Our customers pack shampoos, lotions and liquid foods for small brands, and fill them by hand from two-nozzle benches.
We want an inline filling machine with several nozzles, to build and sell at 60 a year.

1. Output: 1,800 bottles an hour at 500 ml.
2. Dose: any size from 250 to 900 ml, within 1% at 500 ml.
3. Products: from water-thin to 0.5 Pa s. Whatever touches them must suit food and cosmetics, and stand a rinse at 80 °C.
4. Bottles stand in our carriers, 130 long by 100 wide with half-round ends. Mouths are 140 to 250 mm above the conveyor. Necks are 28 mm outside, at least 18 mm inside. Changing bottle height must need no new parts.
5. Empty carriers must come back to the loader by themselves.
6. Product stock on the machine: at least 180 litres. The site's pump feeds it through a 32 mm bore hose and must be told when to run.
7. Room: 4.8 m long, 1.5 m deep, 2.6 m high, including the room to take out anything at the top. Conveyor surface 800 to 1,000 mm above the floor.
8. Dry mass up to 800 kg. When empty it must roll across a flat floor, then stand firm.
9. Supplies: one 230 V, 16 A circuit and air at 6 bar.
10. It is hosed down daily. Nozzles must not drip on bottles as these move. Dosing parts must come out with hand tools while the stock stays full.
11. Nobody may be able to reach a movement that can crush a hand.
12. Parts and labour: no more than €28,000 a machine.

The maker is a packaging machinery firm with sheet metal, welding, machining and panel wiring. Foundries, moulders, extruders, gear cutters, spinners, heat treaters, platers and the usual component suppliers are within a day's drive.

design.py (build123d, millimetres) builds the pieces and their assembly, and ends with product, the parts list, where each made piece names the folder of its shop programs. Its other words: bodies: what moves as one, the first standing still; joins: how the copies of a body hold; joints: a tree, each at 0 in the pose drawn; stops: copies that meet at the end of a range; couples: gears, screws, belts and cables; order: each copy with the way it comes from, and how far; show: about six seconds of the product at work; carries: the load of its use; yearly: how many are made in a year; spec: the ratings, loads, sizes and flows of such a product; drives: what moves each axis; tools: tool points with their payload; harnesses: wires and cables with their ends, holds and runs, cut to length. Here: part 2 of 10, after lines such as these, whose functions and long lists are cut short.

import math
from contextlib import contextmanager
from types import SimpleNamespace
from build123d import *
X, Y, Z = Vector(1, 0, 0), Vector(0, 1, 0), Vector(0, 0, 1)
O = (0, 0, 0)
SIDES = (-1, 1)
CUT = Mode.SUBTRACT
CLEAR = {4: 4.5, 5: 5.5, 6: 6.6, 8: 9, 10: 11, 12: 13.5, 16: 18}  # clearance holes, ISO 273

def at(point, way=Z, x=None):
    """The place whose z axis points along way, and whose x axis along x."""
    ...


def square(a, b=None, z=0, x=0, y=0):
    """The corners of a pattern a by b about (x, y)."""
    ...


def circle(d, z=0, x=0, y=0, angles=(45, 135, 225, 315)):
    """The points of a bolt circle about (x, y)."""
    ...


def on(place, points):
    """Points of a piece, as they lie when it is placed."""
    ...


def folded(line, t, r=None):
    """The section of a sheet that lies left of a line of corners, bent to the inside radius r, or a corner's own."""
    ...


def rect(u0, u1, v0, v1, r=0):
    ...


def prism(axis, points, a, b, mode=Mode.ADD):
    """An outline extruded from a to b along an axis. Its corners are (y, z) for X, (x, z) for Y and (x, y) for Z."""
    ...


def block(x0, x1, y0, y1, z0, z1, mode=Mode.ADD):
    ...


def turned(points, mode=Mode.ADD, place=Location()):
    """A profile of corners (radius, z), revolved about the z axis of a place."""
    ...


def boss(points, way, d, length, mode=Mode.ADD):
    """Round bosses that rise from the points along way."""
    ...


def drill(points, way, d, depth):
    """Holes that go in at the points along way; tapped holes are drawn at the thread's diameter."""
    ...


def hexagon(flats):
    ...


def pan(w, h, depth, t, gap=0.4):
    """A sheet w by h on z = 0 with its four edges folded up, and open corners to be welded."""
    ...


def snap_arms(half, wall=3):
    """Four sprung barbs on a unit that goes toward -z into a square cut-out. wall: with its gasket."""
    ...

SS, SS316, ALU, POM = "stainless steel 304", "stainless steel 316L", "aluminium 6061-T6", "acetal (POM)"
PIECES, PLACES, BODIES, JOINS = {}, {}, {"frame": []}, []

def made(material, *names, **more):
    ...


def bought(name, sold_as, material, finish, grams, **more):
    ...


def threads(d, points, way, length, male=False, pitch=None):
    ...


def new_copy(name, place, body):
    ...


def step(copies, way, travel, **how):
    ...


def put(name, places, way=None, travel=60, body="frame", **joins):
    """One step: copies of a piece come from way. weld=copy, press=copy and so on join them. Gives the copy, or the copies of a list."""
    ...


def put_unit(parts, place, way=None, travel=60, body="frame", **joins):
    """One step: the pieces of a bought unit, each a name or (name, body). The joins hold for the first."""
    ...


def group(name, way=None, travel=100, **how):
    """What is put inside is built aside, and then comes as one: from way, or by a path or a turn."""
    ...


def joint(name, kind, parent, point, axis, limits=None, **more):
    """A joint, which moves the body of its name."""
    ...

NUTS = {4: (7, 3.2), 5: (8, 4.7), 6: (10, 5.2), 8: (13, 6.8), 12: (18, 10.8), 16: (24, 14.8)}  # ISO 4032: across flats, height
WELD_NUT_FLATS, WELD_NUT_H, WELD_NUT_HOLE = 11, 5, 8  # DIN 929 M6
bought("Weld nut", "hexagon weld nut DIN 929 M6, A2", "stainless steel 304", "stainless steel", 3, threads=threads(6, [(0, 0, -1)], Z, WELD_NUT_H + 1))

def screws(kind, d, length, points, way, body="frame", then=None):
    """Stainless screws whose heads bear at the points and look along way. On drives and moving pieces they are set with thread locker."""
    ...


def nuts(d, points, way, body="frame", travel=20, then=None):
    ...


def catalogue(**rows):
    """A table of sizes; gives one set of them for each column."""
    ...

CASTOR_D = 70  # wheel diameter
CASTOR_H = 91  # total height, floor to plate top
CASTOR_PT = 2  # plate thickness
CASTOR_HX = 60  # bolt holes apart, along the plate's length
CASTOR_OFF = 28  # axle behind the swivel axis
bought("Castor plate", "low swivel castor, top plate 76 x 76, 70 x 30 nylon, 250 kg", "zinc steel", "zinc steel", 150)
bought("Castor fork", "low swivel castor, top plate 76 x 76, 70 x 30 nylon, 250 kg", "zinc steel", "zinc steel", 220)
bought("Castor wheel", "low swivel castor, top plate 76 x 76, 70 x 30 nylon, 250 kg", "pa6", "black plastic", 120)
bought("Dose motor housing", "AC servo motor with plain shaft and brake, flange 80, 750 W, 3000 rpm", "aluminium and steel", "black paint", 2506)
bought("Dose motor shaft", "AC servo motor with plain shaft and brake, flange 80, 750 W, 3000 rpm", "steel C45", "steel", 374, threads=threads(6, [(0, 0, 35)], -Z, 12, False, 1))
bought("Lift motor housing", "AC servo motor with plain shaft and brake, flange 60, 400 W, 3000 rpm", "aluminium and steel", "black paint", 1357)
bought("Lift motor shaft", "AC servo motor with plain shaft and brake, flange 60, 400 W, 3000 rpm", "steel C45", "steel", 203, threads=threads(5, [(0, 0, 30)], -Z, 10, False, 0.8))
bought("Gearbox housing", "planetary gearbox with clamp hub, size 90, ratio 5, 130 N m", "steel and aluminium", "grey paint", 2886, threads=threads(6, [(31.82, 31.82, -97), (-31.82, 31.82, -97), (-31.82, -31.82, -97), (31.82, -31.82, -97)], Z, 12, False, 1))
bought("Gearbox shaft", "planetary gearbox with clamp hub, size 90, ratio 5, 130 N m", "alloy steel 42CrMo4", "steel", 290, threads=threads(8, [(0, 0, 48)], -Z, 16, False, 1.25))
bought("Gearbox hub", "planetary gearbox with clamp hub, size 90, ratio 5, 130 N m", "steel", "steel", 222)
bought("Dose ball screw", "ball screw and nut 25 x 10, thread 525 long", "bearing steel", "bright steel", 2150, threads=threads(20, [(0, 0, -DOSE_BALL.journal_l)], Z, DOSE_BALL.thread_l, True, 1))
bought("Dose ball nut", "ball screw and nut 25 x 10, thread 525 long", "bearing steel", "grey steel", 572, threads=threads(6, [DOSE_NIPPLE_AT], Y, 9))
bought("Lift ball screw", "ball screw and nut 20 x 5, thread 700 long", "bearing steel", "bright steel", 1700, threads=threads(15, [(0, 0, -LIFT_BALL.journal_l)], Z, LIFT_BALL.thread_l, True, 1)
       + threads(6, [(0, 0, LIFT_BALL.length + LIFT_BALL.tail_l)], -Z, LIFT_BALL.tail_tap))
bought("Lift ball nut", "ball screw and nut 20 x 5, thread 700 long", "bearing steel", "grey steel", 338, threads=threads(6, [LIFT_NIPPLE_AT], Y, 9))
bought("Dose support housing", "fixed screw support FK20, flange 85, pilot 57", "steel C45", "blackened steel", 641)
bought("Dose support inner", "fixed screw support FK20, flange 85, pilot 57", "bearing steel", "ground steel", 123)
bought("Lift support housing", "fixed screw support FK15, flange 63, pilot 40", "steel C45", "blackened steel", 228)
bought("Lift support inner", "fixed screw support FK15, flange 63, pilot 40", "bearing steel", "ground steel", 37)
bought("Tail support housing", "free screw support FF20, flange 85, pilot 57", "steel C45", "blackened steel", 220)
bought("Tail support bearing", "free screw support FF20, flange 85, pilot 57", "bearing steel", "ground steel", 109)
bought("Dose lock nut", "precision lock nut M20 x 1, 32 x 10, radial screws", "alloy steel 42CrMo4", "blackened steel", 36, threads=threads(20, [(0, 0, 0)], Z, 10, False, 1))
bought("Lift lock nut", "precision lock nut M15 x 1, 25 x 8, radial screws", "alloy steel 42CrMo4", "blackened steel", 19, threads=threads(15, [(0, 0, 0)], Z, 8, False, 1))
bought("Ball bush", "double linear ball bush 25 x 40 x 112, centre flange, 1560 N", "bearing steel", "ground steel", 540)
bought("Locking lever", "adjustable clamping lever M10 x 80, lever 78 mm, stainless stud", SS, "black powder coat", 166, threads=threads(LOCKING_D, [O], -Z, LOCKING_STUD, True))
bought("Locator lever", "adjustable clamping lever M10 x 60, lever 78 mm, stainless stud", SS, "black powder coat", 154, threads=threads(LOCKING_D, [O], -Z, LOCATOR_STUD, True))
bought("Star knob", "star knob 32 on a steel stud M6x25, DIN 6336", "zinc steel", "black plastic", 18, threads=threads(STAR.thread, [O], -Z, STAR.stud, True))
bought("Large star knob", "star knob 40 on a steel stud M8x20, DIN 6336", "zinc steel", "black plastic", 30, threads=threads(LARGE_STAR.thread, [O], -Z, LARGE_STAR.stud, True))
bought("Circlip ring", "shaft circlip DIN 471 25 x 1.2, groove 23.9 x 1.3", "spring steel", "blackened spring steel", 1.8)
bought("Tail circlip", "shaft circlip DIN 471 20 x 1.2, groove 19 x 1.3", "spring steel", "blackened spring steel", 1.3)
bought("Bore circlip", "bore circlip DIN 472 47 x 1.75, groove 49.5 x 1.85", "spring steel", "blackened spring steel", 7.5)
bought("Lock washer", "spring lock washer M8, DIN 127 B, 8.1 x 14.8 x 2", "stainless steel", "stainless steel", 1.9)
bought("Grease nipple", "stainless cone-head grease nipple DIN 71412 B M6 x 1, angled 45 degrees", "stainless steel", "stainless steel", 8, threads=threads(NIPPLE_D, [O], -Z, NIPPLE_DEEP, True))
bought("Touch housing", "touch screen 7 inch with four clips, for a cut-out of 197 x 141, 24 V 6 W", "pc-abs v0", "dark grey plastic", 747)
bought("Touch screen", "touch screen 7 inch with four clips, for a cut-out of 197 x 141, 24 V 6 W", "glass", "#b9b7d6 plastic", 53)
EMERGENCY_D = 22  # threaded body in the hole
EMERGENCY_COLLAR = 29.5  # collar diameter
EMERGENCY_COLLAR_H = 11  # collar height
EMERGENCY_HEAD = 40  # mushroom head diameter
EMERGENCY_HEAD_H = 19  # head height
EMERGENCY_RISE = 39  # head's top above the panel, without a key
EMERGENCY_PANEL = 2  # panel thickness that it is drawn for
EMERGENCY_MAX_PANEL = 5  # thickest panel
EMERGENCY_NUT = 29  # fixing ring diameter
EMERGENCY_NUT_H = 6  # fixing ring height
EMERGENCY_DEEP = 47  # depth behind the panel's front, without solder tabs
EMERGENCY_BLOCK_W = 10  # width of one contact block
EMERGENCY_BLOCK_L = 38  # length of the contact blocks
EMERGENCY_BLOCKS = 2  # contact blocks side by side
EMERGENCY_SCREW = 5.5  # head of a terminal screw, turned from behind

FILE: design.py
def make_emergency_head():
    with BuildPart() as head:
        with Locations((0, 0, EMERGENCY_RISE - EMERGENCY_HEAD_H / 2)):
            Cylinder(EMERGENCY_HEAD / 2, EMERGENCY_HEAD_H)
        fillet(head.edges().group_by(Axis.Z)[-1], 0.5 * EMERGENCY_HEAD_H)
        fillet(head.edges().group_by(Axis.Z)[0], 1.5)
        with Locations((0, 0, EMERGENCY_COLLAR_H - 0.8)):
            Cylinder(0.41 * EMERGENCY_D, EMERGENCY_RISE - EMERGENCY_COLLAR_H - 2, align=(Align.CENTER, Align.CENTER, Align.MIN))
        with BuildSketch(Plane.XY.offset(EMERGENCY_RISE)):  # arrows that show the way to turn
            for a in (0, 120, 240):
                SlotArc(CenterArc((0, 0), 0.19 * EMERGENCY_HEAD, a, 60), 0.035 * EMERGENCY_HEAD)
                with Locations(Location((0.19 * EMERGENCY_HEAD * math.cos(math.radians(a)), 0.19 * EMERGENCY_HEAD * math.sin(math.radians(a)), 0), (0, 0, a + 30))):
                    RegularPolygon(0.07 * EMERGENCY_HEAD, 3)
        extrude(amount=-0.7, mode=Mode.SUBTRACT)
    return head.part


def make_emergency_nut():
    with BuildPart() as nut:
        with Locations((0, 0, -EMERGENCY_PANEL - EMERGENCY_NUT_H / 2)):
            Cylinder(EMERGENCY_NUT / 2, EMERGENCY_NUT_H)
            with PolarLocations(EMERGENCY_NUT / 2, 12):
                Cylinder(0.05 * EMERGENCY_NUT, EMERGENCY_NUT_H, mode=Mode.SUBTRACT)
            Cylinder(EMERGENCY_D / 2, EMERGENCY_NUT_H, mode=Mode.SUBTRACT)
    return nut.part


def make_emergency_contacts():
    top = -EMERGENCY_MAX_PANEL - EMERGENCY_NUT_H - 2
    with BuildPart() as contacts:
        with Locations((0, 0, top - 3)):
            Box(EMERGENCY_COLLAR, EMERGENCY_COLLAR, 6)  # coupling on the body's end
        fillet(contacts.edges().filter_by(Axis.Z), 2)
        with Locations((0, 0, (top - 6 - EMERGENCY_DEEP) / 2)):
            with GridLocations(EMERGENCY_BLOCK_W, 0, EMERGENCY_BLOCKS, 1):
                Box(EMERGENCY_BLOCK_W - 0.3, EMERGENCY_BLOCK_L, EMERGENCY_DEEP + top - 6)
        with GridLocations(EMERGENCY_BLOCK_W, EMERGENCY_BLOCK_L, EMERGENCY_BLOCKS, 2):
            with Locations((0, 0, 8 - EMERGENCY_DEEP)):
                Box(4.5, 12, 4.5, mode=Mode.SUBTRACT)  # the wire goes in at the block's end
        with GridLocations(EMERGENCY_BLOCK_W, EMERGENCY_BLOCK_L - 10, EMERGENCY_BLOCKS, 2):
            with Locations((0, 0, -EMERGENCY_DEEP)):
                Cylinder(EMERGENCY_SCREW / 2 + 0.5, 6, mode=Mode.SUBTRACT)
            with Locations((0, 0, 2.2 - EMERGENCY_DEEP)):
                Cylinder(EMERGENCY_SCREW / 2, 2.4)  # terminal screw, sunk
            with Locations((0, 0, 1 - EMERGENCY_DEEP)):
                Box(EMERGENCY_SCREW, 1, 1.6, mode=Mode.SUBTRACT)
    return contacts.part


bought("Emergency body", "emergency stop button 22 mm, 40 mm head, twist release, 2 NC", "pa6", "black plastic", 14, threads=threads(22, [(0, 0, -13)], Z, 12.5, True, 1.5))
bought("Emergency head", "emergency stop button 22 mm, 40 mm head, twist release, 2 NC", "pa6", "red plastic", 14)
bought("Emergency nut", "emergency stop button 22 mm, 40 mm head, twist release, 2 NC", "pa6", "grey plastic", 4, threads=threads(22, [(0, 0, -8.12)], Z, 6.1, False, 1.5))
bought("Emergency contacts", "emergency stop button 22 mm, 40 mm head, twist release, 2 NC", "pa6", "grey plastic", 28)

# industrial push button 22 mm, momentary, flush, 1 NO
START_BEZEL = 29.5  # bezel diameter
START_BEZEL_H = 11  # bezel height
START_THREAD = 22  # barrel thread, major diameter
START_BUTTON = 22.5  # button diameter
START_TRAVEL = 4  # button travel
START_PANEL = 2  # panel thickness for which the nut is drawn
START_BLOCKS = [-10]  # x of each contact block's middle
START_BLOCK_L = 40  # contact block length, along y
START_DEPTH = 52  # depth behind the panel's front


def make_start_barrel():
    with BuildPart() as barrel:
        with Locations((0, 0, START_BEZEL_H / 2)):
            Cylinder(START_BEZEL / 2, START_BEZEL_H)
        chamfer(barrel.edges().sort_by(Axis.Z)[-1], 2.2)
        with Locations((0, 0, -9)):
            Cylinder(START_THREAD / 2, 18)
        with Locations((0, 0, 1)):
            Cylinder(START_BUTTON / 2 + 0.15, 20, align=(Align.CENTER, Align.CENTER, Align.MIN), mode=Mode.SUBTRACT)
        with Locations((0, START_THREAD / 2, -0.8)):
            Box(3, 2.4, 1.6)  # key for the notch in the panel
    return barrel.part


def make_start_button():
    with BuildPart() as button:
        with Locations((0, 0, 1.2 + START_TRAVEL)):
            Cylinder(START_BUTTON / 2, START_BEZEL_H - 1.2 - START_TRAVEL, align=(Align.CENTER, Align.CENTER, Align.MIN))
        fillet(button.edges().sort_by(Axis.Z)[-1], 0.8)
    return button.part


def make_start_nut():
    with BuildPart() as nut:
        with BuildSketch(Plane.XY.offset(-START_PANEL)):
            Circle(14)
            with PolarLocations(14, 12):
                Circle(1, mode=Mode.SUBTRACT)  # grips for the ring spanner
            Circle(START_THREAD / 2 + 0.05, mode=Mode.SUBTRACT)
        extrude(amount=-5)
    return nut.part


def make_start_blocks():
    with BuildPart() as blocks:
        with BuildSketch(Plane.XY.offset(-14)):
            RectangleRounded(30, START_BLOCK_L, 2)  # collar that clips on the barrel
        extrude(amount=-10)
        with Locations((0, 0, -14)):
            Cylinder(START_THREAD / 2 + 0.05, 8, mode=Mode.SUBTRACT)
        with Locations(*[(x, 0, -12 - START_DEPTH / 2) for x in START_BLOCKS]):
            Box(9.6, START_BLOCK_L - 2, START_DEPTH - 24)
        with Locations(*[(x, s * (START_BLOCK_L / 2 - 6), -START_DEPTH) for x in START_BLOCKS for s in (-1, 1)]):
            Cylinder(3.3, 8, mode=Mode.SUBTRACT)  # terminal screws
        with Locations(*[(x, s * (START_BLOCK_L / 2 - 6), -START_DEPTH + 3) for x in START_BLOCKS for s in (-1, 1)]):
            Cylinder(2.8, 2.4)
            Box(6, 0.8, 1.2, align=(Align.CENTER, Align.CENTER, Align.MAX), mode=Mode.SUBTRACT)
    return blocks.part


bought("Start barrel", "industrial push button 22 mm, momentary, flush, 1 NO", "pa66", "black plastic", 12, threads=threads(22, [(0, 0, -1)], -Z, 13, True, 1.5))
bought("Start button", "industrial push button 22 mm, momentary, flush, 1 NO", "pc", "black plastic", 2.5)
bought("Start nut", "industrial push button 22 mm, momentary, flush, 1 NO", "pa66", "grey plastic", 3, threads=threads(22, [(0, 0, -2)], -Z, 5, False, 1.5))
bought("Start blocks", "industrial push button 22 mm, momentary, flush, 1 NO", "pa66", "grey plastic", 19)

# main switch 16 A, 2 positions 0-1, 2-pole, plate 48 x 48 with padlock eyes
ISOLATOR_A = 48  # front plate, square
ISOLATOR_PLATE = 5  # front plate thickness
ISOLATOR_E = 36  # fixing holes apart, both ways
ISOLATOR_SCREW = 4  # fixing screw
ISOLATOR_SCREW_L = 12  # fixing screw's length, for panels up to 3 mm
ISOLATOR_CENTRE = 10  # panel hole for the shaft
ISOLATOR_PANEL = 2  # panel thickness that it is drawn for
ISOLATOR_B = 43  # switch body, square
ISOLATOR_BASE = 18  # depth of the indexing part behind the panel
ISOLATOR_STAGE = 9.6  # depth of one contact stage
ISOLATOR_STAGES = 1  # stages, two contacts each
ISOLATOR_GRIP = 34  # knob's grip length
ISOLATOR_KNOB_D = 29  # knob's disc
ISOLATOR_KNOB_H = 20  # knob height above the plate
ISOLATOR_ANGLES = [0, 60]  # knob angles of the positions, clockwise from the top
PADLOCK_D, PADLOCK_Z = 7, 17  # at 0 a shackle passes through an eye of the plate and the grip


def make_isolator_plate():
    with BuildPart() as plate:
        with Locations((0, 0, ISOLATOR_PLATE / 2)):
            Box(ISOLATOR_A, ISOLATOR_A, ISOLATOR_PLATE)
        fillet(plate.edges().filter_by(Axis.Z), 3)
        fillet(plate.edges().group_by(Axis.Z)[-1], 1)
        with Locations((0, 0, ISOLATOR_PLATE)):
            Cylinder(ISOLATOR_KNOB_D / 2 + 0.5, 3, mode=Mode.SUBTRACT)  # the knob's seat
            for a in ISOLATOR_ANGLES:  # a mark for each position
                with Locations(Location((0, 0, 0), (0, 0, -a))):
                    with Locations((0, ISOLATOR_KNOB_D / 2 + 2.8, 0)):
                        Box(1, 3, 0.8, mode=Mode.SUBTRACT)
        Cylinder(ISOLATOR_CENTRE / 2 - 1, 4 * ISOLATOR_PLATE, mode=Mode.SUBTRACT)
        with GridLocations(ISOLATOR_E, ISOLATOR_E, 2, 2):
            Cylinder(ISOLATOR_SCREW / 2 + 0.1, 4 * ISOLATOR_PLATE, mode=Mode.SUBTRACT)
            with Locations((0, 0, ISOLATOR_PLATE)):
                Cylinder(ISOLATOR_SCREW + 0.1, 5, mode=Mode.SUBTRACT)
        for s in SIDES:
            prism("X", [(-8, 0), (8, 0), (8, PADLOCK_Z + 8, 8), (-8, PADLOCK_Z + 8, 8)], s * (ISOLATOR_GRIP / 2 + 1), s * (ISOLATOR_GRIP / 2 + 5))
        drill([(-ISOLATOR_A / 2, 0, PADLOCK_Z)], X, PADLOCK_D, ISOLATOR_A)
    return plate.part


def make_isolator_body():
    with BuildPart() as body:
        with Locations((0, 0, -ISOLATOR_PANEL - ISOLATOR_BASE / 2)):
            Box(ISOLATOR_B, ISOLATOR_B, ISOLATOR_BASE)
        fillet(body.edges().filter_by(Axis.Z), 4)
        for k in range(ISOLATOR_STAGES):
            z = -ISOLATOR_PANEL - ISOLATOR_BASE - k * ISOLATOR_STAGE
            with BuildSketch(Plane.XY.offset(z)):
                RectangleRounded(ISOLATOR_B - 3, ISOLATOR_B - 3, 2)
            extrude(amount=-0.6)
            with BuildSketch(Plane.XY.offset(z - 0.6)):
                RectangleRounded(ISOLATOR_B, ISOLATOR_B - 3, 2)
            extrude(amount=0.6 - ISOLATOR_STAGE)
            with Locations(*[(x * ISOLATOR_B / 2, y * ISOLATOR_B / 4, z - ISOLATOR_STAGE / 2) for x in (-1, 1) for y in (-1, 1)]):
                Box(9, 0.2 * ISOLATOR_B, ISOLATOR_STAGE - 2.6, mode=Mode.SUBTRACT)  # room for the wires
        with BuildSketch(Plane.XY.offset(-ISOLATOR_PANEL - ISOLATOR_BASE - ISOLATOR_STAGES * ISOLATOR_STAGE)):
            RectangleRounded(ISOLATOR_B - 6, ISOLATOR_B - 6, 3)
        extrude(amount=-2)
        with Locations((0, 0, -ISOLATOR_PANEL)):
            Cylinder(ISOLATOR_CENTRE / 2 - 2, 2 * ISOLATOR_PLATE + 1, mode=Mode.SUBTRACT)  # the shaft's socket
            with GridLocations(ISOLATOR_E, ISOLATOR_E, 2, 2):
                Cylinder(ISOLATOR_SCREW / 2 + 0.03, 24, mode=Mode.SUBTRACT)  # threads for the fixing screws, 12 deep
    return body.part


def make_isolator_knob():
    with BuildPart() as knob:
        with Locations((0, 0, ISOLATOR_PLATE + 1)):
            Cylinder(ISOLATOR_KNOB_D / 2, 4.6)
        with BuildSketch(Plane.XY.offset(ISOLATOR_PLATE + 3)):
            SlotOverall(ISOLATOR_GRIP, 0.27 * ISOLATOR_KNOB_D, rotation=90)
        extrude(amount=ISOLATOR_KNOB_H - 3, taper=3)
        fillet(knob.edges().group_by(Axis.Z)[-1], 1)
        with Locations((0, 0.3 * ISOLATOR_GRIP, ISOLATOR_PLATE + ISOLATOR_KNOB_H)):
            Box(1.2, 0.3 * ISOLATOR_GRIP, 0.8, mode=Mode.SUBTRACT)  # pointer line
        with Locations((0, 0, -ISOLATOR_PANEL / 2)):
            Cylinder(ISOLATOR_CENTRE / 2 - 2.1, 2 * ISOLATOR_PLATE + ISOLATOR_PANEL)  # shaft into the switch
        drill([(-ISOLATOR_A / 2, 0, PADLOCK_Z)], X, PADLOCK_D, ISOLATOR_A)
    return knob.part


bought("Isolator plate", "main switch 16 A, 2 positions 0-1, 2-pole, plate 48 x 48 with padlock eyes", "abs", "yellow plastic", 9)
bought("Isolator body", "main switch 16 A, 2 positions 0-1, 2-pole, plate 48 x 48 with padlock eyes", "pa6", "black plastic", 46, threads=threads(4, [(-18, -18, -2), (-18, 18, -2), (18, -18, -2), (18, 18, -2)], -Z, 12, False, 0.7))
bought("Isolator knob", "main switch 16 A, 2 positions 0-1, 2-pole, plate 48 x 48 with padlock eyes", "pa6", "red plastic", 8)

# weld-on bullet hinge 10 x 50, stainless
HINGE_L = 50  # length
HINGE_D = 10  # barrel diameter
HINGE_PIN = 6  # pin diameter
HINGE_LIFT = 18  # height that the door lifts to come off
HINGE_RING = 1  # thickness of the brass ring between the halves
HINGE_TONGUE = 14  # how far a welding tongue reaches from the pin


def hinge_barrel(side):
    """Half a barrel with its rounded end; side -1 is the lower half."""
    long = (HINGE_L - HINGE_RING) / 2
    with BuildPart() as half:
        with Locations(Location((0, side * (HINGE_L - long) / 2, HINGE_D / 2), (90, 0, 0))):
            Cylinder(HINGE_D / 2, long)
        fillet(half.edges().filter_by(GeomType.CIRCLE).sort_by(lambda e: side * e.center().Y)[-1], HINGE_D * 0.36)
    return half.part


def make_hinge_lower_half():
    with BuildPart() as half:
        add(hinge_barrel(-1))
        with Locations(Location((0, (HINGE_LIFT - HINGE_RING) / 2, HINGE_D / 2), (90, 0, 0))):
            Cylinder(HINGE_PIN / 2, HINGE_LIFT + HINGE_RING)
        chamfer(half.edges().filter_by(GeomType.CIRCLE).sort_by(Axis.Y)[-1], HINGE_PIN * 0.15)
        block(0, HINGE_TONGUE, 4 - HINGE_L / 2, -3, 0.75, 2.75)
    return half.part


def make_hinge_upper_half():
    with BuildPart() as half:
        add(hinge_barrel(1))
        block(-HINGE_TONGUE, 0, 3, HINGE_L / 2 - 4, 0.75, 2.75)
        with Locations(Location((0, HINGE_LIFT / 2, HINGE_D / 2), (90, 0, 0))):
            Cylinder(HINGE_PIN / 2 + 0.1, HINGE_LIFT + 2, mode=Mode.SUBTRACT)
    return half.part


def make_hinge_ring():
    with BuildPart() as ring:
        with Locations(Location((0, 0, HINGE_D / 2), (90, 0, 0))):
            Cylinder(HINGE_D / 2, HINGE_RING - 0.04)
            Cylinder(HINGE_PIN / 2 + 0.1, HINGE_RING, mode=Mode.SUBTRACT)
    return ring.part


bought("Hinge lower half", "weld-on bullet hinge 10 x 50, stainless", "stainless steel 304", "stainless steel", 18.5)
bought("Hinge upper half", "weld-on bullet hinge 10 x 50, stainless", "stainless steel 304", "stainless steel", 10.6)
bought("Hinge ring", "weld-on bullet hinge 10 x 50, stainless", "brass", "brass", 0.43)

# brass cable gland M20 x 1.5 with insert for an 11 mm cable, IP68
GLAND_D = 20  # entry thread, major diameter
GLAND_TL = 7  # length of the entry thread
GLAND_S = 24  # spanner size of body and dome nut
GLAND_H = 24  # height above the panel, tightened
GLAND_HEX = 5.8  # height of the body's hexagon
GLAND_NECK = 20.5  # neck inside the dome nut
GLAND_SEAL = 16.9  # outside of the seal
GLAND_CMAX = 13  # thickest cable
GLAND_CABLE = 11  # the cable that it grips
GLAND_NS = 24  # spanner size of the locknut
GLAND_NT = 3  # thickness of the locknut
GLAND_PANEL = 2  # panel between hexagon and locknut, as drawn


def gland_helper(s, z, h):
    with BuildPart() as hexagon:
        with Locations((0, 0, z)):
            Cylinder(0.578 * s, h, align=(Align.CENTER, Align.CENTER, Align.MIN))
        chamfer(hexagon.faces().sort_by(Axis.Z)[-1].edges(), 0.05 * s)
        with BuildSketch(Plane.XY.offset(z)):
            RegularPolygon(s / 2, 6, major_radius=False)
        extrude(amount=h, mode=Mode.INTERSECT)
    return hexagon.part


def make_gland_body():
    r, top = GLAND_D / 2, 0.66 * GLAND_H
    with BuildPart() as body:
        add(gland_helper(GLAND_S, 0, GLAND_HEX))
        with BuildSketch(Plane.XZ):  # entry thread below, neck for the dome nut above
            Polygon((0, -GLAND_TL), (r - 0.7, -GLAND_TL), (r, 0.7 - GLAND_TL), (r, 0.5), (GLAND_NECK / 2, 0.5), (GLAND_NECK / 2, top), (0, top), align=None)
        revolve(axis=Axis.Z)
        with BuildSketch(Plane.XZ):  # cable bore, and the pocket of the seal
            Polygon((0, -GLAND_TL - 1), (GLAND_CMAX / 2 + 0.4, -GLAND_TL - 1), (GLAND_CMAX / 2 + 0.4, GLAND_HEX), (GLAND_SEAL / 2, GLAND_HEX), (GLAND_SEAL / 2, top + 1), (0, top + 1), align=None)
        revolve(axis=Axis.Z, mode=Mode.SUBTRACT)
        add(dome_nut())
    return body.part


def make_gland_insert():
    """At its free size: the dome nut's cone squeezes it onto the cable."""
    with BuildPart() as seal:
        turned([(GLAND_CABLE / 2, GLAND_HEX), (GLAND_SEAL / 2, GLAND_HEX), (GLAND_SEAL / 2, 0.8 * GLAND_H), (GLAND_CMAX / 2 + 1.3, 0.93 * GLAND_H), (GLAND_CABLE / 2, 0.93 * GLAND_H)])
    return seal.part


def dome_nut():
    low, mouth = GLAND_HEX + 1, GLAND_CMAX / 2 + 0.7
    with BuildPart() as nut:
        add(gland_helper(GLAND_S, low, 0.64 * GLAND_H - low))
        with BuildSketch(Plane.XZ):  # the rounded dome
            with BuildLine():
                Polyline((0, low), (0.48 * GLAND_S, low), (0.48 * GLAND_S, 0.7 * GLAND_H))
                RadiusArc((0.48 * GLAND_S, 0.7 * GLAND_H), (mouth + 0.5, GLAND_H), -0.42 * GLAND_S)
                Polyline((mouth + 0.5, GLAND_H), (0, GLAND_H), (0, low))
            make_face()
        revolve(axis=Axis.Z)
        with BuildSketch(Plane.XZ):  # thread, then the cone that squeezes the seal
            Polygon((0, low - 1), (GLAND_NECK / 2 - 0.5, low - 1), (GLAND_NECK / 2 - 0.5, 0.67 * GLAND_H), (GLAND_SEAL / 2, 0.7 * GLAND_H + 0.1), (mouth, 0.93 * GLAND_H), (mouth, GLAND_H + 1), (0, GLAND_H + 1), align=None)
        revolve(axis=Axis.Z, mode=Mode.SUBTRACT)
    return nut.part


def make_gland_locknut():
    with BuildPart() as nut:
        add(gland_helper(GLAND_NS, GLAND_PANEL, GLAND_NT), rotation=(180, 0, 0))
        Cylinder(GLAND_D / 2 + 0.05, 4 * GLAND_H, mode=Mode.SUBTRACT)
    return nut.part


bought("Gland body", "brass cable gland M20 x 1.5 with insert for an 11 mm cable, IP68", "brass", "nickel-plated", 46, threads=threads(20, [(0, 0, 0)], -Z, 7, True, 1.5))
bought("Gland insert", "brass cable gland M20 x 1.5 with insert for an 11 mm cable, IP68", "rubber", "black", 1.5)
bought("Gland locknut", "brass cable gland M20 x 1.5 with insert for an 11 mm cable, IP68", "brass", "nickel-plated", 3.6, threads=threads(20, [(0, 0, -2)], -Z, 3, False, 1.5))

# snap-in filter fan, 55 m3/h, and its outlet filter
FAN_W = 148.5  # grille, width and height
FAN_CUT = 124  # square cut-out
FAN_FRONT = 16  # height over the wall
FAN_FRAME = 18  # depth of the frame behind the wall's outer face
FAN_BACK = 75  # depth with the fan
FAN_D = 115  # fan diameter
FAN_HUB = 46  # its motor
FAN_WINDOW = 52  # four of them behind the mat
LOUVRE = 6  # width of a slot, and of the bar between two
MAT_W, MAT_T, MAT_Z = 118, 8, 1.5  # the filter mat


def filter_frame():
    """Louvres, and behind them the pocket that the mat is drawn out of toward -y."""
    with BuildPart() as frame:
        block(-FAN_W / 2, FAN_W / 2, -FAN_W / 2, FAN_W / 2, 0, FAN_FRONT)
        chamfer(frame.edges().group_by(Axis.Z)[-1], LOUVRE)
        Box(FAN_CUT - 1, FAN_CUT - 1, FAN_FRAME, align=(Align.CENTER, Align.CENTER, Align.MAX))
        block(-MAT_W / 2, MAT_W / 2, -FAN_W / 2, MAT_W / 2, MAT_Z, MAT_Z + MAT_T, CUT)
        with GridLocations(FAN_WINDOW + 4, FAN_WINDOW + 4, 2, 2):
            with Locations((0, 0, MAT_Z)):
                Box(FAN_WINDOW, FAN_WINDOW, FAN_FRAME + MAT_Z, align=(Align.CENTER, Align.CENTER, Align.MAX), mode=CUT)
        with Locations((0, 0, FAN_FRONT)):
            with GridLocations(1, 2 * LOUVRE, 1, 9):
                Box(2 * FAN_WINDOW, LOUVRE, FAN_FRONT, mode=CUT)
        snap_arms(FAN_CUT / 2)
    return frame.part


def make_fan_grille():
    half = (FAN_CUT - 1) / 2
    with BuildPart() as fan:
        block(-half, half, -half, half, -FAN_BACK, -FAN_FRAME)
        drill([(0, 0, -FAN_BACK)], Z, FAN_D, FAN_BACK)
        with Locations((0, 0, 1.5 - FAN_BACK)):
            with GridLocations(9, 1, 13, 1):
                Box(2, 2 * half, 3)  # finger guard
        boss([(0, 0, -FAN_BACK)], Z, FAN_HUB, 40)
        with Locations((0, 0, 22 - FAN_BACK)):
            with PolarLocations((FAN_D + FAN_HUB) / 4 - 4, 5):
                Box((FAN_D - FAN_HUB) / 2 + 2, 32, 1.5, rotation=(45, 0, 0))  # blades
        add(filter_frame())
    return fan.part


def make_vent_grille():
    return filter_frame()


def make_filter_mat():
    """Cut a little wider than its pocket, which holds it."""
    with BuildPart() as mat:
        block(-MAT_W / 2 - 1, MAT_W / 2 + 1, -FAN_W / 2, MAT_W / 2, MAT_Z, MAT_Z + MAT_T)
    return mat.part


bought("Fan grille", "snap-in filter fan IP54 for a cut-out of 124, 55 m3/h, 230 V 19 W", "abs v0", "light grey plastic", 1000)
bought("Vent grille", "snap-in outlet filter IP54 for a cut-out of 124", "abs v0", "light grey plastic", 176)
bought("Filter mat", "filter mat G3, polyester fleece 8 thick", "felt", "white felt", 4)

# servo drives 0.75 kW and 0.4 kW, and frequency inverter 0.37 kW
DOSE_DRIVE, LIFT_DRIVE, INVERTER = catalogue(
    w=(70, 40, 72),
    h=(168, 168, 143),
    d=(180, 170, 122),
    holes_x=(58, 0, 60),  # two holes lie on a diagonal, so far apart
    holes_y=(156, 156, 131),
    hole=(5, 5, 5),
    sink=(54, 51, 43),  # depth of the heat sink
)


def drive_holes(size):
    return [(s * size.holes_x / 2, -s * size.holes_y / 2, 0) for s in SIDES]


def make_drive_sink(size):
    with BuildPart() as sink:
        Box(size.w, size.h, 3, align=(Align.CENTER, Align.CENTER, Align.MIN))  # back plate
        Box(size.w, size.h - 5 * size.hole, size.sink, align=(Align.CENTER, Align.CENTER, Align.MIN))
        with Locations((0, 0, 5)):
            with GridLocations(size.w / 8, 1, 7, 1):
                Box(size.w / 14, size.h, size.sink - 9, align=(Align.CENTER, Align.CENTER, Align.MIN), mode=Mode.SUBTRACT)  # air ways between the fins
        drill(drive_holes(size), Z, size.hole, 3)
    return sink.part


def make_drive_housing(size):
    high = size.h - 5 * size.hole
    with BuildPart() as housing:
        with Locations((0, 0, size.sink)):
            Box(size.w, high, size.d - size.sink - 2, align=(Align.CENTER, Align.CENTER, Align.MIN))
        fillet(housing.edges().filter_by(Axis.Y).group_by(Axis.Z)[-1], 4)
        with Locations((0, high / 2, (size.sink + size.d) / 2), (0, -high / 2, (size.sink + size.d) / 2)):
            with GridLocations(size.w / 8, 1, 6, 1):
                Box(size.w / 20, 4, (size.d - size.sink) * 0.5, mode=Mode.SUBTRACT)  # vents
        with Locations((0, high * 0.4, size.d - 2)):
            Box(size.w * 0.8, high * 0.12, 2, align=(Align.CENTER, Align.CENTER, Align.MIN))  # display and keys
        with Locations(*[(size.w * 0.2, high * y, size.d - 2) for y in (0.2, 0.05, -0.12, -0.32)]):
            Box(12, high * 0.11, 8, mode=Mode.SUBTRACT)  # sockets for bus, signals and encoder
        with Locations((-size.w * 0.2, -high * 0.08, size.d - 2)):
            Box(min(size.w * 0.3, 30), high * 0.62, 10, mode=Mode.SUBTRACT)  # power and motor terminals
    return housing.part


def make_inverter_housing():
    high = INVERTER.h - 5 * INVERTER.hole
    with BuildPart() as housing:
        with Locations((0, 0, INVERTER.sink)):
            Box(INVERTER.w, high, INVERTER.d - INVERTER.sink - 2, align=(Align.CENTER, Align.CENTER, Align.MIN))
        fillet(housing.edges().filter_by(Axis.Y).group_by(Axis.Z)[-1], 4)
        with Locations((0, high / 2, (INVERTER.sink + INVERTER.d) / 2), (0, -high / 2, (INVERTER.sink + INVERTER.d) / 2)):
            with GridLocations(INVERTER.w / 8, 1, 6, 1):
                Box(INVERTER.w / 20, 4, (INVERTER.d - INVERTER.sink) * 0.5, mode=Mode.SUBTRACT)  # vents
        with Locations((0, high * 0.22, INVERTER.d - 2)):
            Box(min(INVERTER.w * 0.8, 70), min(high * 0.4, 90), 2, align=(Align.CENTER, Align.CENTER, Align.MIN))  # keypad
        with Locations((0, high * 0.22 + min(high * 0.1, 22), INVERTER.d)):
            Box(min(INVERTER.w * 0.6, 50), min(high * 0.1, 20), 1.5, mode=Mode.SUBTRACT)  # display
        with Locations((0, -high * 0.2, INVERTER.d - 2)):
            Box(INVERTER.w * 0.9, 1, 2, mode=Mode.SUBTRACT)  # terminal cover's edge
    return housing.part


bought("Dose drive sink", "servo drive 0.75 kW, 230 V, 5.5 A, 70 x 168 x 180", "aluminium", "aluminium", 640)
bought("Dose drive housing", "servo drive 0.75 kW, 230 V, 5.5 A, 70 x 168 x 180", "pc-abs v0", "dark grey plastic", 960)
bought("Lift drive sink", "servo drive 0.4 kW, 230 V, 2.8 A, 40 x 168 x 170", "aluminium", "aluminium", 400)
bought("Lift drive housing", "servo drive 0.4 kW, 230 V, 2.8 A, 40 x 168 x 170", "pc-abs v0", "dark grey plastic", 600)
bought("Inverter sink", "frequency inverter 0.37 kW, 230 V, 2.4 A, 72 x 143 x 122", "aluminium", "aluminium", 450)
bought("Inverter housing", "frequency inverter 0.37 kW, 230 V, 2.4 A, 72 x 143 x 122", "pc-abs v0", "dark grey plastic", 550)

# PLC, its output module, and the safety relay
PLC, IO_MODULE, SAFETY_RELAY = catalogue(
    w=(110, 45, 22.5),
    h=(100, 100, 99),
    d=(75, 75, 114),
    behind=(5, 5, 5),  # how far the housing reaches behind the rail's front face
    rail=(35, 35, 35),
)


def make_module_housing(size):
    with BuildPart() as housing:
        with Locations((0, 0, -size.behind)):
            Box(size.w, size.h, size.d * 0.7, align=(Align.CENTER, Align.CENTER, Align.MIN))
            Box(size.w, size.h * 0.5, size.d, align=(Align.CENTER, Align.CENTER, Align.MIN))  # the front with lamps
        Box(size.w, size.rail + 0.4, 1.3, align=(Align.CENTER, Align.CENTER, Align.MAX), mode=Mode.SUBTRACT)  # room for the rail's flanges
        Box(size.w, size.rail - 4, size.behind, align=(Align.CENTER, Align.CENTER, Align.MAX), mode=Mode.SUBTRACT)  # hook above and latch below stay
        count = max(int(size.w // 6), 2)
        with Locations((0, size.h * 0.4, size.d * 0.7 - size.behind), (0, -size.h * 0.4, size.d * 0.7 - size.behind)):
            with GridLocations(5.08, 1, count, 1):
                Cylinder(1.8, 6, mode=Mode.SUBTRACT)  # terminal screws
        with Locations((0, size.h / 2, size.d * 0.5), (0, -size.h / 2, size.d * 0.5)):
            with GridLocations(5.08, 1, count, 1):
                Box(3, 12, 3, mode=Mode.SUBTRACT)  # wire entries
    return housing.part


bought("Plc housing", "PLC CPU, 14 in, 10 out, 110 wide, 24 V", "pc v0", "light grey plastic", 415)
bought("Io module housing", "PLC output module, 8 out, 45 wide, 24 V", "pc v0", "light grey plastic", 180)
bought("Safety relay housing", "PLC safety relay, 2 in, 3 out, 22.5 wide, 24 V", "pc v0", "light grey plastic", 200)

# circuit breaker 2-pole C10 230 V
BREAKER_W = 35.6  # width along the rail
BREAKER_H = 85  # height across it
BREAKER_D = 68  # depth from the rail's face
BREAKER_NOSE = 45  # height of the front
BREAKER_SH = 44  # depth of the shoulders


def rail_case(wide, high, deep, nose, shoulder, ways):
    """A unit for rail 35, with wire entries above and below. The rail's face lies at z = 5.5."""
    with BuildPart() as case:
        block(-wide / 2, wide / 2, -high / 2, high / 2, 0, shoulder + 5.5)
        block(-wide / 2, wide / 2, -nose / 2, nose / 2, 0, deep + 5.5)
        block(-wide / 2, wide / 2, -16, 16, 0, 5.5, CUT)
        block(-wide / 2, wide / 2, -17.6, 17.6, 4.3, 5.5, CUT)
        for s in SIDES if ways else ():
            drill([((k + 0.5) * wide / ways - wide / 2, s * high / 2, 27) for k in range(ways)], -s * Y, min(0.6 * wide / ways, 7), 8)
    return case.part


def make_breaker_case():
    return rail_case(BREAKER_W, BREAKER_H, BREAKER_D, BREAKER_NOSE, BREAKER_SH, 2)


bought("Breaker case", "circuit breaker 2-pole C10 230 V", "PA6-GF30 V0", "light grey plastic", 135.5)

# contactor 3-pole 25 A, coil 24 V DC
CONTACTOR_W = 45  # width along the rail
CONTACTOR_H = 85  # height across it
CONTACTOR_D = 97  # depth from the rail's face
CONTACTOR_NOSE = 51  # height of the front
CONTACTOR_SH = 67.9  # depth of the shoulders


def make_contactor_case():
    return rail_case(CONTACTOR_W, CONTACTOR_H, CONTACTOR_D, CONTACTOR_NOSE, CONTACTOR_SH, 3)


bought("Contactor case", "contactor 3-pole 25 A, coil 24 V DC", "PA6-GF30 V0", "light grey plastic", 253.7)

# rail power supply 24 V 5 A 120 W
POWER_SUPPLY_W = 40  # width along the rail
POWER_SUPPLY_H = 125  # height across it
POWER_SUPPLY_D = 113  # depth from the rail's face
POWER_SUPPLY_NOSE = 110  # height of the front
POWER_SUPPLY_SH = 100  # depth of the shoulders


def make_power_supply_case():
    return rail_case(POWER_SUPPLY_W, POWER_SUPPLY_H, POWER_SUPPLY_D, POWER_SUPPLY_NOSE, POWER_SUPPLY_SH, 5)


bought("Power supply case", "rail power supply 24 V 5 A 120 W", "PA6-GF30 V0", "light grey plastic", 432.3)

# rail terminal 2.5 mm2 24 A
TERMINAL_W = 5.2  # width along the rail
TERMINAL_H = 47.7  # height across it
TERMINAL_D = 42  # depth from the rail's face
TERMINAL_NOSE = 33.39  # height of the front
TERMINAL_SH = 31.5  # depth of the shoulders


# ======================================================================== frame
HALF = 665  # middle to the outer face of a side frame
BEAM_W, BEAM_H, BEAM_WALL, BEAM_R, BEAM_Z = 150, 200, 4, 6, 95
BEAM_X, BEAM_TOP = HALF - BEAM_W / 2, BEAM_Z + BEAM_H
BEAM_FRONT, BEAM_L, BEAM_CAP = -360, 1060, 3
FOOT_IN, CASTOR_IN = 42, 168  # from a beam's ends
FOOT_M, FOOT_BALL = 16, 18
FOOT, STAND_FOOT = (104, 34, 140), (68, 46, 138)  # the base's diameter and height, and the stud's top
PAD_W, PAD_L, PAD_T = 110, 200, 12
FRAME_BEND = 4  # inside radius of the folds in deck and columns
DECK_FRONT, DECK_D, DECK_H, DECK_T, DECK_TOP = -15, 560, 155, 3, 292
DECK_HALF, DECK_END_T = HALF - BEAM_W, 10
DECK_BOLTS = [(y, z) for y in (15, 515) for z in (153, 210, 267)]
COLUMN_W, COLUMN_D, COLUMN_LIP, COLUMN_T, TOP = 80, 495, 22, 3, 2135
WEB = HALF - COLUMN_T  # the inner face of a column's web
CROSS_Y, CROSS_Z, CROSS, CROSS_BOLTS, END_T = 67, 1365, 60, 40, 10
CRADLE_YS, CRADLE_TUBE, CRADLE_TOP = (58, 440), 40, 1735
CROSS_WALL, CRADLE_WALL, TUBE_CORNER = 2, 3, 1
CRADLE_BOLTS = [(286, 1630), (456, 1630)]
BEARER_X, BEARER_W, BEARER_H = 625, 25, 50
DOSE_Y, PLATE_TOP, PLATE_T = 235, 980, 40  # the dosing units' plane, and the plate that holds them
PLATE_BOLTS = (-50, 50)
SHELF_YS, SHELF_W = (313, COLUMN_D - COLUMN_T - FRAME_BEND), COLUMN_W - 2 * COLUMN_T - 1
DUCT_Y, DUCT_SCREW_Z, DUCT_Z, DUCT_DEPTH = 278, 1269, (1180, 1460), 25
SLEEVES = {10: (18, 3), 8: (14, 2), 5: (10, 2)}
EYE_M, EYE_BOSS_D, EYE_BOSS_L = 12, 30, 22
ARM_Y, ARM_Z = 194, 1580  # the screen's arm
CABINET_BOLTS = [(y, z) for y in (70, 440) for z in (395, 1198)]
CABLE_WAYS = {"handling": (72, 1030), "filling": (72, 972), "motors": (232, 1052), "screen": (72, 1095), "sensors": (72, 660)}  # y and z of the holes from column to cabinet
WAY_D, WAY_BORE = 44, 38
WAY_HOLES = {  # for each bundle: its way, how far in y and z it lies off the middle of that way's membrane, and its diameter
    "handling": ("handling", 0, 0, 23), "filling": ("filling", 0, 0, 13), "sensors": ("sensors", 0, 0, 10.5),
    "dose": ("motors", -2, 8, 14), "lift": ("motors", -2, -8, 14), "earth": ("motors", 14, 0, 4.5), "controls": ("screen", 7, 0, 14), "network": ("screen", -7, 0, 5.5),
}
BASIN_BOLT_IN, BASIN_BOLT_ZS = 20, (525, 670, 720)  # beside the web, which takes the pull of the upper two
BASIN_BOLTS = [(HALF - BASIN_BOLT_IN, z) for z in BASIN_BOLT_ZS]
HOOD_D, HOOD_Z, HOOD_T, HOOD_ANGLE_T, HOOD_ANGLE_H = 110, 1665, 1.5, 5, 65
HOOD_BOLTS = [(x, HOOD_T + 42) for x in (608, 642)]  # from the hood's upper and lower face
HOOD_SCREWS = [(x, -85) for x in (-600, 0, 600)]
BADGE_W, BADGE_H, BADGE_T, BADGE_Z, BADGE_RIM, BADGE_STEP = 245, 165, 5, 1885, 11, 1.5
LIFT_X, LIFT_Y = 210, -64  # the nozzle lift's guide rods
ROD_FLANGE_D, ROD_FLANGE_BOLTS = 56, 42

made(SS, "Base beam", "Beam sleeve", "Beam cap", "Foot pad", "Left column", "Right column", "Column cap", "Column shelf", "Column floor", "Plate bearer", "Deck", "Deck end", "Cross beam", "Cross beam end")
made(SS, "Cross beam sleeve", "Cradle tube", "Cradle sleeve", "Cradle end", "Lifting boss", "Hood", "Hood angle", "Nut plate")
made("acrylic", "Hood plate", finish="#c9c9d8 plastic")
PIECES["Foot pad"]["threads"] = threads(FOOT_M, [O], Z, PAD_T) + threads(6, square(CASTOR_HX, y=CASTOR_IN - FOOT_IN), Z, PAD_T)
bought("Column duct", "wiring duct 40 x 25, cut to 280", "PVC", "grey plastic", 80)

for name, (d, high, top) in (("Foot", FOOT), ("Stand foot", STAND_FOOT)):
    bought(f"{name} stud", f"swivel levelling foot M16, cone base {d}, 800 kg", SS, "stainless steel", 200, threads=threads(FOOT_M, [(0, 0, high + 12)], Z, top - high - 12, True))
    bought(f"{name} base", PIECES[f"{name} stud"]["bought"], "PA6-GF30", "black plastic", round(1.4 * d))


def foot_base(d, high, top):
    """Origin: on the floor."""
    with BuildPart() as base:
        turned([(0, 0), (d / 2, 0, 2), (d / 2, 11, 5), (15, min(high - 6, 30), 5), (14, high, 2), (0, high)])
        with Locations((0, 0, high - 5)):
            Sphere(FOOT_BALL / 2, mode=CUT)
    return base.part


def foot_stud(d, high, top):
    with BuildPart() as stud:
        with Locations((0, 0, high - 5)):
            Sphere(FOOT_BALL / 2)
        turned([(0, high), (6, high), (6, high + 3), (FOOT_M / 2, high + 3), (FOOT_M / 2, top - 1.5), (FOOT_M / 2 - 1.5, top), (0, top)])
        prism("Z", hexagon(19), high + 3, high + 12)
    return stud.part


def make_foot_base():
    return foot_base(*FOOT)


def make_foot_stud():
    return foot_stud(*FOOT)


def make_stand_foot_base():
    return foot_base(*STAND_FOOT)


def make_stand_foot_stud():
    return foot_stud(*STAND_FOOT)


def make_base_beam():
    """Origin: under the middle of its front cap."""
    with BuildPart() as beam:
        prism("Y", rect(-BEAM_W / 2, BEAM_W / 2, 0, BEAM_H, BEAM_R), BEAM_CAP, BEAM_L - BEAM_CAP)
        prism("Y", rect(BEAM_WALL - BEAM_W / 2, BEAM_W / 2 - BEAM_WALL, BEAM_WALL, BEAM_H - BEAM_WALL, BEAM_R - BEAM_WALL), 0, BEAM_L, CUT)
        drill([(0, FOOT_IN, 0), (0, BEAM_L - FOOT_IN, 0)], Z, CLEAR[16], BEAM_WALL)
        drill(square(CASTOR_HX, y=CASTOR_IN) + square(CASTOR_HX, y=BEAM_L - CASTOR_IN), Z, CLEAR[6], BEAM_WALL)
        drill([(-BEAM_W / 2, y - BEAM_FRONT, z - BEAM_Z) for y, z in DECK_BOLTS], X, CLEAR[10], BEAM_W)
    return beam.part


def sleeve(bolt, length):
    d, wall = SLEEVES[bolt]
    with BuildPart() as tube:
        turned(rect(d / 2 - wall, d / 2, -length / 2, length / 2))
    return tube.part


def make_beam_sleeve():
    return sleeve(10, BEAM_W - 2 * BEAM_WALL)


def make_cross_beam_sleeve():
    return sleeve(5, CROSS)


def make_cradle_sleeve():
    return sleeve(8, CRADLE_TUBE)


def make_beam_cap():
    with BuildPart() as cap:
        prism("Y", rect(-BEAM_W / 2, BEAM_W / 2, 0, BEAM_H, BEAM_R), 0, BEAM_CAP)
    return cap.part


def make_foot_pad():
    """Lies in the beam's end, and takes the threads of foot and castor. Origin: on the foot's axis."""
    with BuildPart() as pad:
        prism("Z", rect(-PAD_W / 2, PAD_W / 2, -30, PAD_L - 30, 3), 0, PAD_T)
        drill([O], Z, FOOT_M, PAD_T)
        drill(square(CASTOR_HX, y=CASTOR_IN - FOOT_IN), Z, 6, PAD_T)
    return pad.part


def column(s):
    """A lipped channel, open toward the machine's middle. Origin: the foot of its outer front edge."""
    line = [(-s * COLUMN_W, COLUMN_LIP), (-s * COLUMN_W, 0), (0, 0), (0, COLUMN_D), (-s * COLUMN_W, COLUMN_D), (-s * COLUMN_W, COLUMN_D - COLUMN_LIP)]
    web = lambda points, d: drill([(0, y, z - BEAM_TOP) for y, z in points], -s * X, d, COLUMN_T)
    front = BASIN_BOLTS + [(x, z) for x, rise in HOOD_BOLTS for z in (HOOD_Z + rise, TOP - rise)]
    with BuildPart() as channel:
        prism("Z", folded(line[::s], COLUMN_T, FRAME_BEND), 0, TOP - BEAM_TOP - COLUMN_T)
        web([p[:2] for p in square(CROSS_BOLTS, x=CROSS_Y, y=CROSS_Z)], CLEAR[8])
        web(CRADLE_BOLTS, CLEAR[10])
        drill([(s * (x - HALF), 0, z - BEAM_TOP) for x, z in front], Y, CLEAR[8], COLUMN_T)
        drill([(s * (x - HALF), COLUMN_D, z - BEAM_TOP) for x, z in GUARD_SCREWS], -Y, WELD_NUT_HOLE, COLUMN_T)
        if s > 0:
            web(CABINET_BOLTS, CLEAR[8])
            web([(DUCT_Y, DUCT_SCREW_Z)], CLEAR[6])
            web([(ARM_Y, ARM_Z), *CABLE_WAYS.values()], WAY_D)
    return channel.part


def make_left_column():
    return column(-1)


def make_right_column():
    return column(1)


def make_column_cap():
    with BuildPart() as cap:
        prism("Z", rect(-COLUMN_W / 2, COLUMN_W / 2, 0, COLUMN_D, FRAME_BEND + COLUMN_T), -COLUMN_T, 0)
        drill([(0, BEAM_FRONT + BEAM_L / 2, 0)], -Z, CLEAR[EYE_M], COLUMN_T)
    return cap.part


def make_column_shelf():
    """Carries the dose guard's roof on into the channel. Origin: the middle of the edge that is welded to the web."""
    half = (SHELF_YS[1] - SHELF_YS[0]) / 2
    with BuildPart() as shelf:
        prism("Z", rect(-SHELF_W, 0, -half, half, 2), 0, COLUMN_T)
    return shelf.part


def make_column_floor():
    """Carries the floor of the dosing drive on into the channel, and leaves slots of 6 at most. Origin: on the ground, under its middle line, in the columns' front plane."""
    line = [(COLUMN_T + FRAME_BEND, DRIVE_FLOOR_LINE[1][1] - 1), (GUARD_LIP[0], GUARD_LIP[1] + 2), (SHELF_YS[1], GUARD_ZS[0] + 2)]
    with BuildPart() as floor:
        prism("X", folded(line, BASIN_T), -SHELF_W / 2, SHELF_W / 2)
    return floor.part


def make_plate_bearer():
    with BuildPart() as bar:
        block(-BEARER_W / 2, BEARER_W / 2, COLUMN_T, COLUMN_D - COLUMN_T, -BEARER_H, 0)
        drill([(0, DOSE_Y + y, 0) for y in PLATE_BOLTS], -Z, 10, 25)
    return bar.part


def make_deck():
    """Origin: the middle of its upper front edge."""
    with BuildPart() as deck:
        prism("X", folded([(DECK_D, -DECK_H), (DECK_D, 0), (0, 0), (0, -DECK_H)], DECK_T, FRAME_BEND), -DECK_HALF, DECK_HALF)
    return deck.part


def make_deck_end():
    with BuildPart() as end:
        prism("X", rect(DECK_T, DECK_D - DECK_T, -DECK_H, -DECK_T, FRAME_BEND + 1), -DECK_END_T / 2, DECK_END_T / 2)
        prism("X", rect(70, DECK_D - 70, 35 - DECK_H, -40, 15), -DECK_END_T, DECK_END_T, CUT)
        drill([(-DECK_END_T / 2, y - DECK_FRONT, z - DECK_TOP) for y, z in DECK_BOLTS], X, 10, DECK_END_T)
    return end.part


def cross_tube(side, wall):
    prism("X", rect(-side / 2, side / 2, -side / 2, side / 2, wall + TUBE_CORNER), END_T - WEB, WEB - END_T)
    prism("X", rect(wall - side / 2, side / 2 - wall, wall - side / 2, side / 2 - wall, TUBE_CORNER), -WEB, WEB, CUT)


def make_cross_beam():
    with BuildPart() as beam:
        cross_tube(CROSS, CROSS_WALL)
        drill([(s * MANIFOLD_BOLTS / 2, 0, CROSS / 2) for s in SIDES], -Z, SLEEVES[5][0], CROSS)
    return beam.part


def make_cross_beam_end():
    with BuildPart() as end:
        prism("Z", rect(-CROSS / 2 - 8, CROSS / 2 + 8, -CROSS / 2 - 8, CROSS / 2 + 8, 3), -END_T, 0)
        drill(square(CROSS_BOLTS), -Z, 8, END_T)
    return end.part


def make_cradle_tube():
    with BuildPart() as tube:
        cross_tube(CRADLE_TUBE, CRADLE_WALL)
        drill([(s * LUG_BOLT_X, 0, CRADLE_TUBE / 2) for s in SIDES], -Z, SLEEVES[8][0], CRADLE_TUBE)
    return tube.part


def make_cradle_end():
    """Origin: level with the tubes' top, in the columns' front plane."""
    front, rear, low = CRADLE_YS[0] - 30, CRADLE_YS[1] + 32, CRADLE_BOLTS[0][1] - CRADLE_TOP - 20
    with BuildPart() as end:
        prism("X", [(front, 10, 3), (front, -55, 3), (CRADLE_BOLTS[0][0] - 25, low, 3), (rear, low, 3), (rear, 10, 3)], -END_T / 2, END_T / 2)
        drill([(-END_T / 2, y, z - CRADLE_TOP) for y, z in CRADLE_BOLTS], X, 10, END_T)
    return end.part


def make_hood():
    """Lies on its face; +y is its lower edge."""
    high = TOP - HOOD_Z
    with BuildPart() as hood:
        pan(2 * HALF, high, HOOD_D, HOOD_T)
        drill([(x, -high / 2, HOOD_D + y) for x, y in HOOD_SCREWS], Y, CLEAR[5], high)
        for s in SIDES:  # notches for the guide rods' flanges
            prism("Y", rect(s * LIFT_X - 30, s * LIFT_X + 30, HOOD_D + LIFT_Y - 30, HOOD_D + 40, 29), high / 2 - HOOD_T, high / 2, CUT)
    return hood.part


def make_hood_angle():
    """Origin: the middle of its outer corner."""
    with BuildPart() as angle:
        prism("X", folded([(8 - HOOD_D, 0), (0, 0), (0, HOOD_ANGLE_H)], HOOD_ANGLE_T, 6.5), 5 - HALF, HALF - 5)
        drill([(s * x, 0, z - HOOD_T) for s in SIDES for x, z in HOOD_BOLTS], -Y, CLEAR[8], HOOD_ANGLE_T)
        drill([(x, y, 0) for x, y in HOOD_SCREWS], Z, 5, HOOD_ANGLE_T)
        drill([p for s in SIDES for p in circle(ROD_FLANGE_BOLTS, 0, s * LIFT_X, LIFT_Y, (0, 180))], Z, CLEAR[6], HOOD_ANGLE_T)
    return angle.part


def make_nut_plate():
    """Lies behind a column's front face, and takes the screws of a hood angle."""
    with BuildPart() as plate:
        prism("Z", rect(-30, 30, -14, 14, 2), 0, END_T)
        drill([(x - HALF + COLUMN_W / 2, 0, 0) for x, _ in HOOD_BOLTS], Z, 8, END_T)
    return plate.part


def make_lifting_boss():
    with BuildPart() as part:
        turned([(EYE_M / 2, 0), (EYE_BOSS_D / 2, 0), (EYE_BOSS_D / 2, EYE_BOSS_L - 1), (EYE_BOSS_D / 2 - 1, EYE_BOSS_L), (EYE_M / 2, EYE_BOSS_L)])
    return part.part


def make_hood_plate():
    """A blank sign with a stepped border."""
    with BuildPart() as plate:
        prism("Y", rect(-BADGE_W / 2, BADGE_W / 2, -BADGE_H / 2, BADGE_H / 2, 2), BADGE_STEP - BADGE_T, 0)
        prism("Y", rect(BADGE_RIM - BADGE_W / 2, BADGE_W / 2 - BADGE_RIM, BADGE_RIM - BADGE_H / 2, BADGE_H / 2 - BADGE_RIM, 2), -BADGE_T, 0)
    return plate.part


def make_column_duct():
    """With its lid, along x, standing on z = 0."""
    screw, half = DUCT_SCREW_Z - sum(DUCT_Z) / 2, (DUCT_Z[1] - DUCT_Z[0]) / 2
    with BuildPart() as part:
        prism("X", rect(-20, 20, 0, DUCT_DEPTH, 1), -half, half)
        prism("X", rect(DUCT_WALL - 20, 20 - DUCT_WALL, 2, DUCT_DEPTH - DUCT_WALL), -half, half, CUT)
        drill([(screw, 0, 0)], Z, CLEAR[6], 2)
        drill([(screw, 0, 2)], Z, 22, DUCT_DEPTH)
    return part.part


def out_of_column(p):
    return [(math.copysign(HALF - COLUMN_W - 25, p.X) - p.X, 0, 0)]


def fit_side_frame(s):
    x, name = s * BEAM_X, "Right" if s > 0 else "Left"
    ends = [Pos(x, BEAM_FRONT, BEAM_Z), Pos(x, BEAM_FRONT + BEAM_L, BEAM_Z) * Rot(0, 0, 180)]
    with group(f"{name.lower()} side frame", s * X, 200):  # TIG welded
        beam = put("Base beam", ends[0])
        for end, way, bolts in zip(ends, (-Y, Y), (DECK_BOLTS[:3], DECK_BOLTS[3:])):
            put("Beam sleeve", [at((x, y, z), X) for y, z in bolts], way, 400, weld=beam)
            put("Foot pad", end * Pos(0, FOOT_IN, BEAM_WALL), way, PAD_L + 30, weld=beam)
            put("Beam cap", end, way, weld=beam)
        post = put(f"{name} column", (s * HALF, 0, BEAM_TOP), Z, weld=beam)
        put("Column floor", (s * (WEB - SHELF_W / 2), 0, 0), Z, 1800, weld=post)
        for x, z in GUARD_SCREWS:
            nut = new_copy("Weld nut", at((s * x, COLUMN_D - COLUMN_T, z), -Y), "frame")
            step([nut], None, 0, path=[[0, -2 * COLUMN_LIP, 0], [-s * COLUMN_W, 0, 0]])
            JOINS.append([nut, post, "weld"])
        put("Plate bearer", (s * BEARER_X, 0, PLATE_TOP - PLATE_T), Z, 1300, weld=post)
        put("Column shelf", at((s * WEB, sum(SHELF_YS) / 2, PLATE_TOP), Z, s * X), Z, 1200, weld=post)
        middle, rise = s * (HALF - COLUMN_W / 2), HOOD_BOLTS[0][1]
        put("Nut plate", [at((middle, COLUMN_T, z), Y) for z in (HOOD_Z + rise, TOP - rise)], Z, 500, weld=post)
        with group(f"{name.lower()} column cap", Z):
            cap = put("Column cap", (middle, 0, TOP), weld=post)
            put("Lifting boss", at((middle, BEAM_FRONT + BEAM_L / 2, TOP - COLUMN_T), -Z), -Z, weld=cap)
        if s > 0:
            put("Arm ferrule", at((HALF + FERRULE_L, ARM_Y, ARM_Z), -X), X, weld=post)
            fit_earth_studs(post)
            put("Column duct", at((WEB, DUCT_Y, sum(DUCT_Z) / 2), -X, Z), -X, 100)
            screws("Button screw", 6, 12, [(HALF, DUCT_Y, DUCT_SCREW_Z)], X)
            nuts(6, [(WEB - 2, DUCT_Y, DUCT_SCREW_Z)], -X, travel=100)
        for end, where in zip(ends, ("front", "rear")):
            foot, seat = on(end, [(0, FOOT_IN, 0), (0, CASTOR_IN, 0)])
            castor, fork, wheel = at(seat, Z, Y), f"{name.lower()} {where} castor", f"{name.lower()} {where} wheel"
            put_unit(["Castor plate", ("Castor fork", fork), ("Castor wheel", wheel)], castor, -Z)
            screws("Button screw", 6, 16, on(castor, square(CASTOR_HX, z=-CASTOR_PT)), -Z)
            joint(fork, "hinge", "frame", seat, Z)
            joint(wheel, "hinge", fork, *on(castor, [(-CASTOR_OFF, 0, CASTOR_D / 2 - CASTOR_H)]), X)
            with group(f"{name.lower()} {where} foot", -Z, 70):
                put_unit(["Foot stud", "Foot base"], (foot.X, foot.Y, 0))
                nuts(FOOT_M, [foot - Z * NUTS[FOOT_M][1]], Z, travel=80)
    screws("Cap screw", 10, 160, [(s * HALF, y, z) for y, z in DECK_BOLTS], s * X)
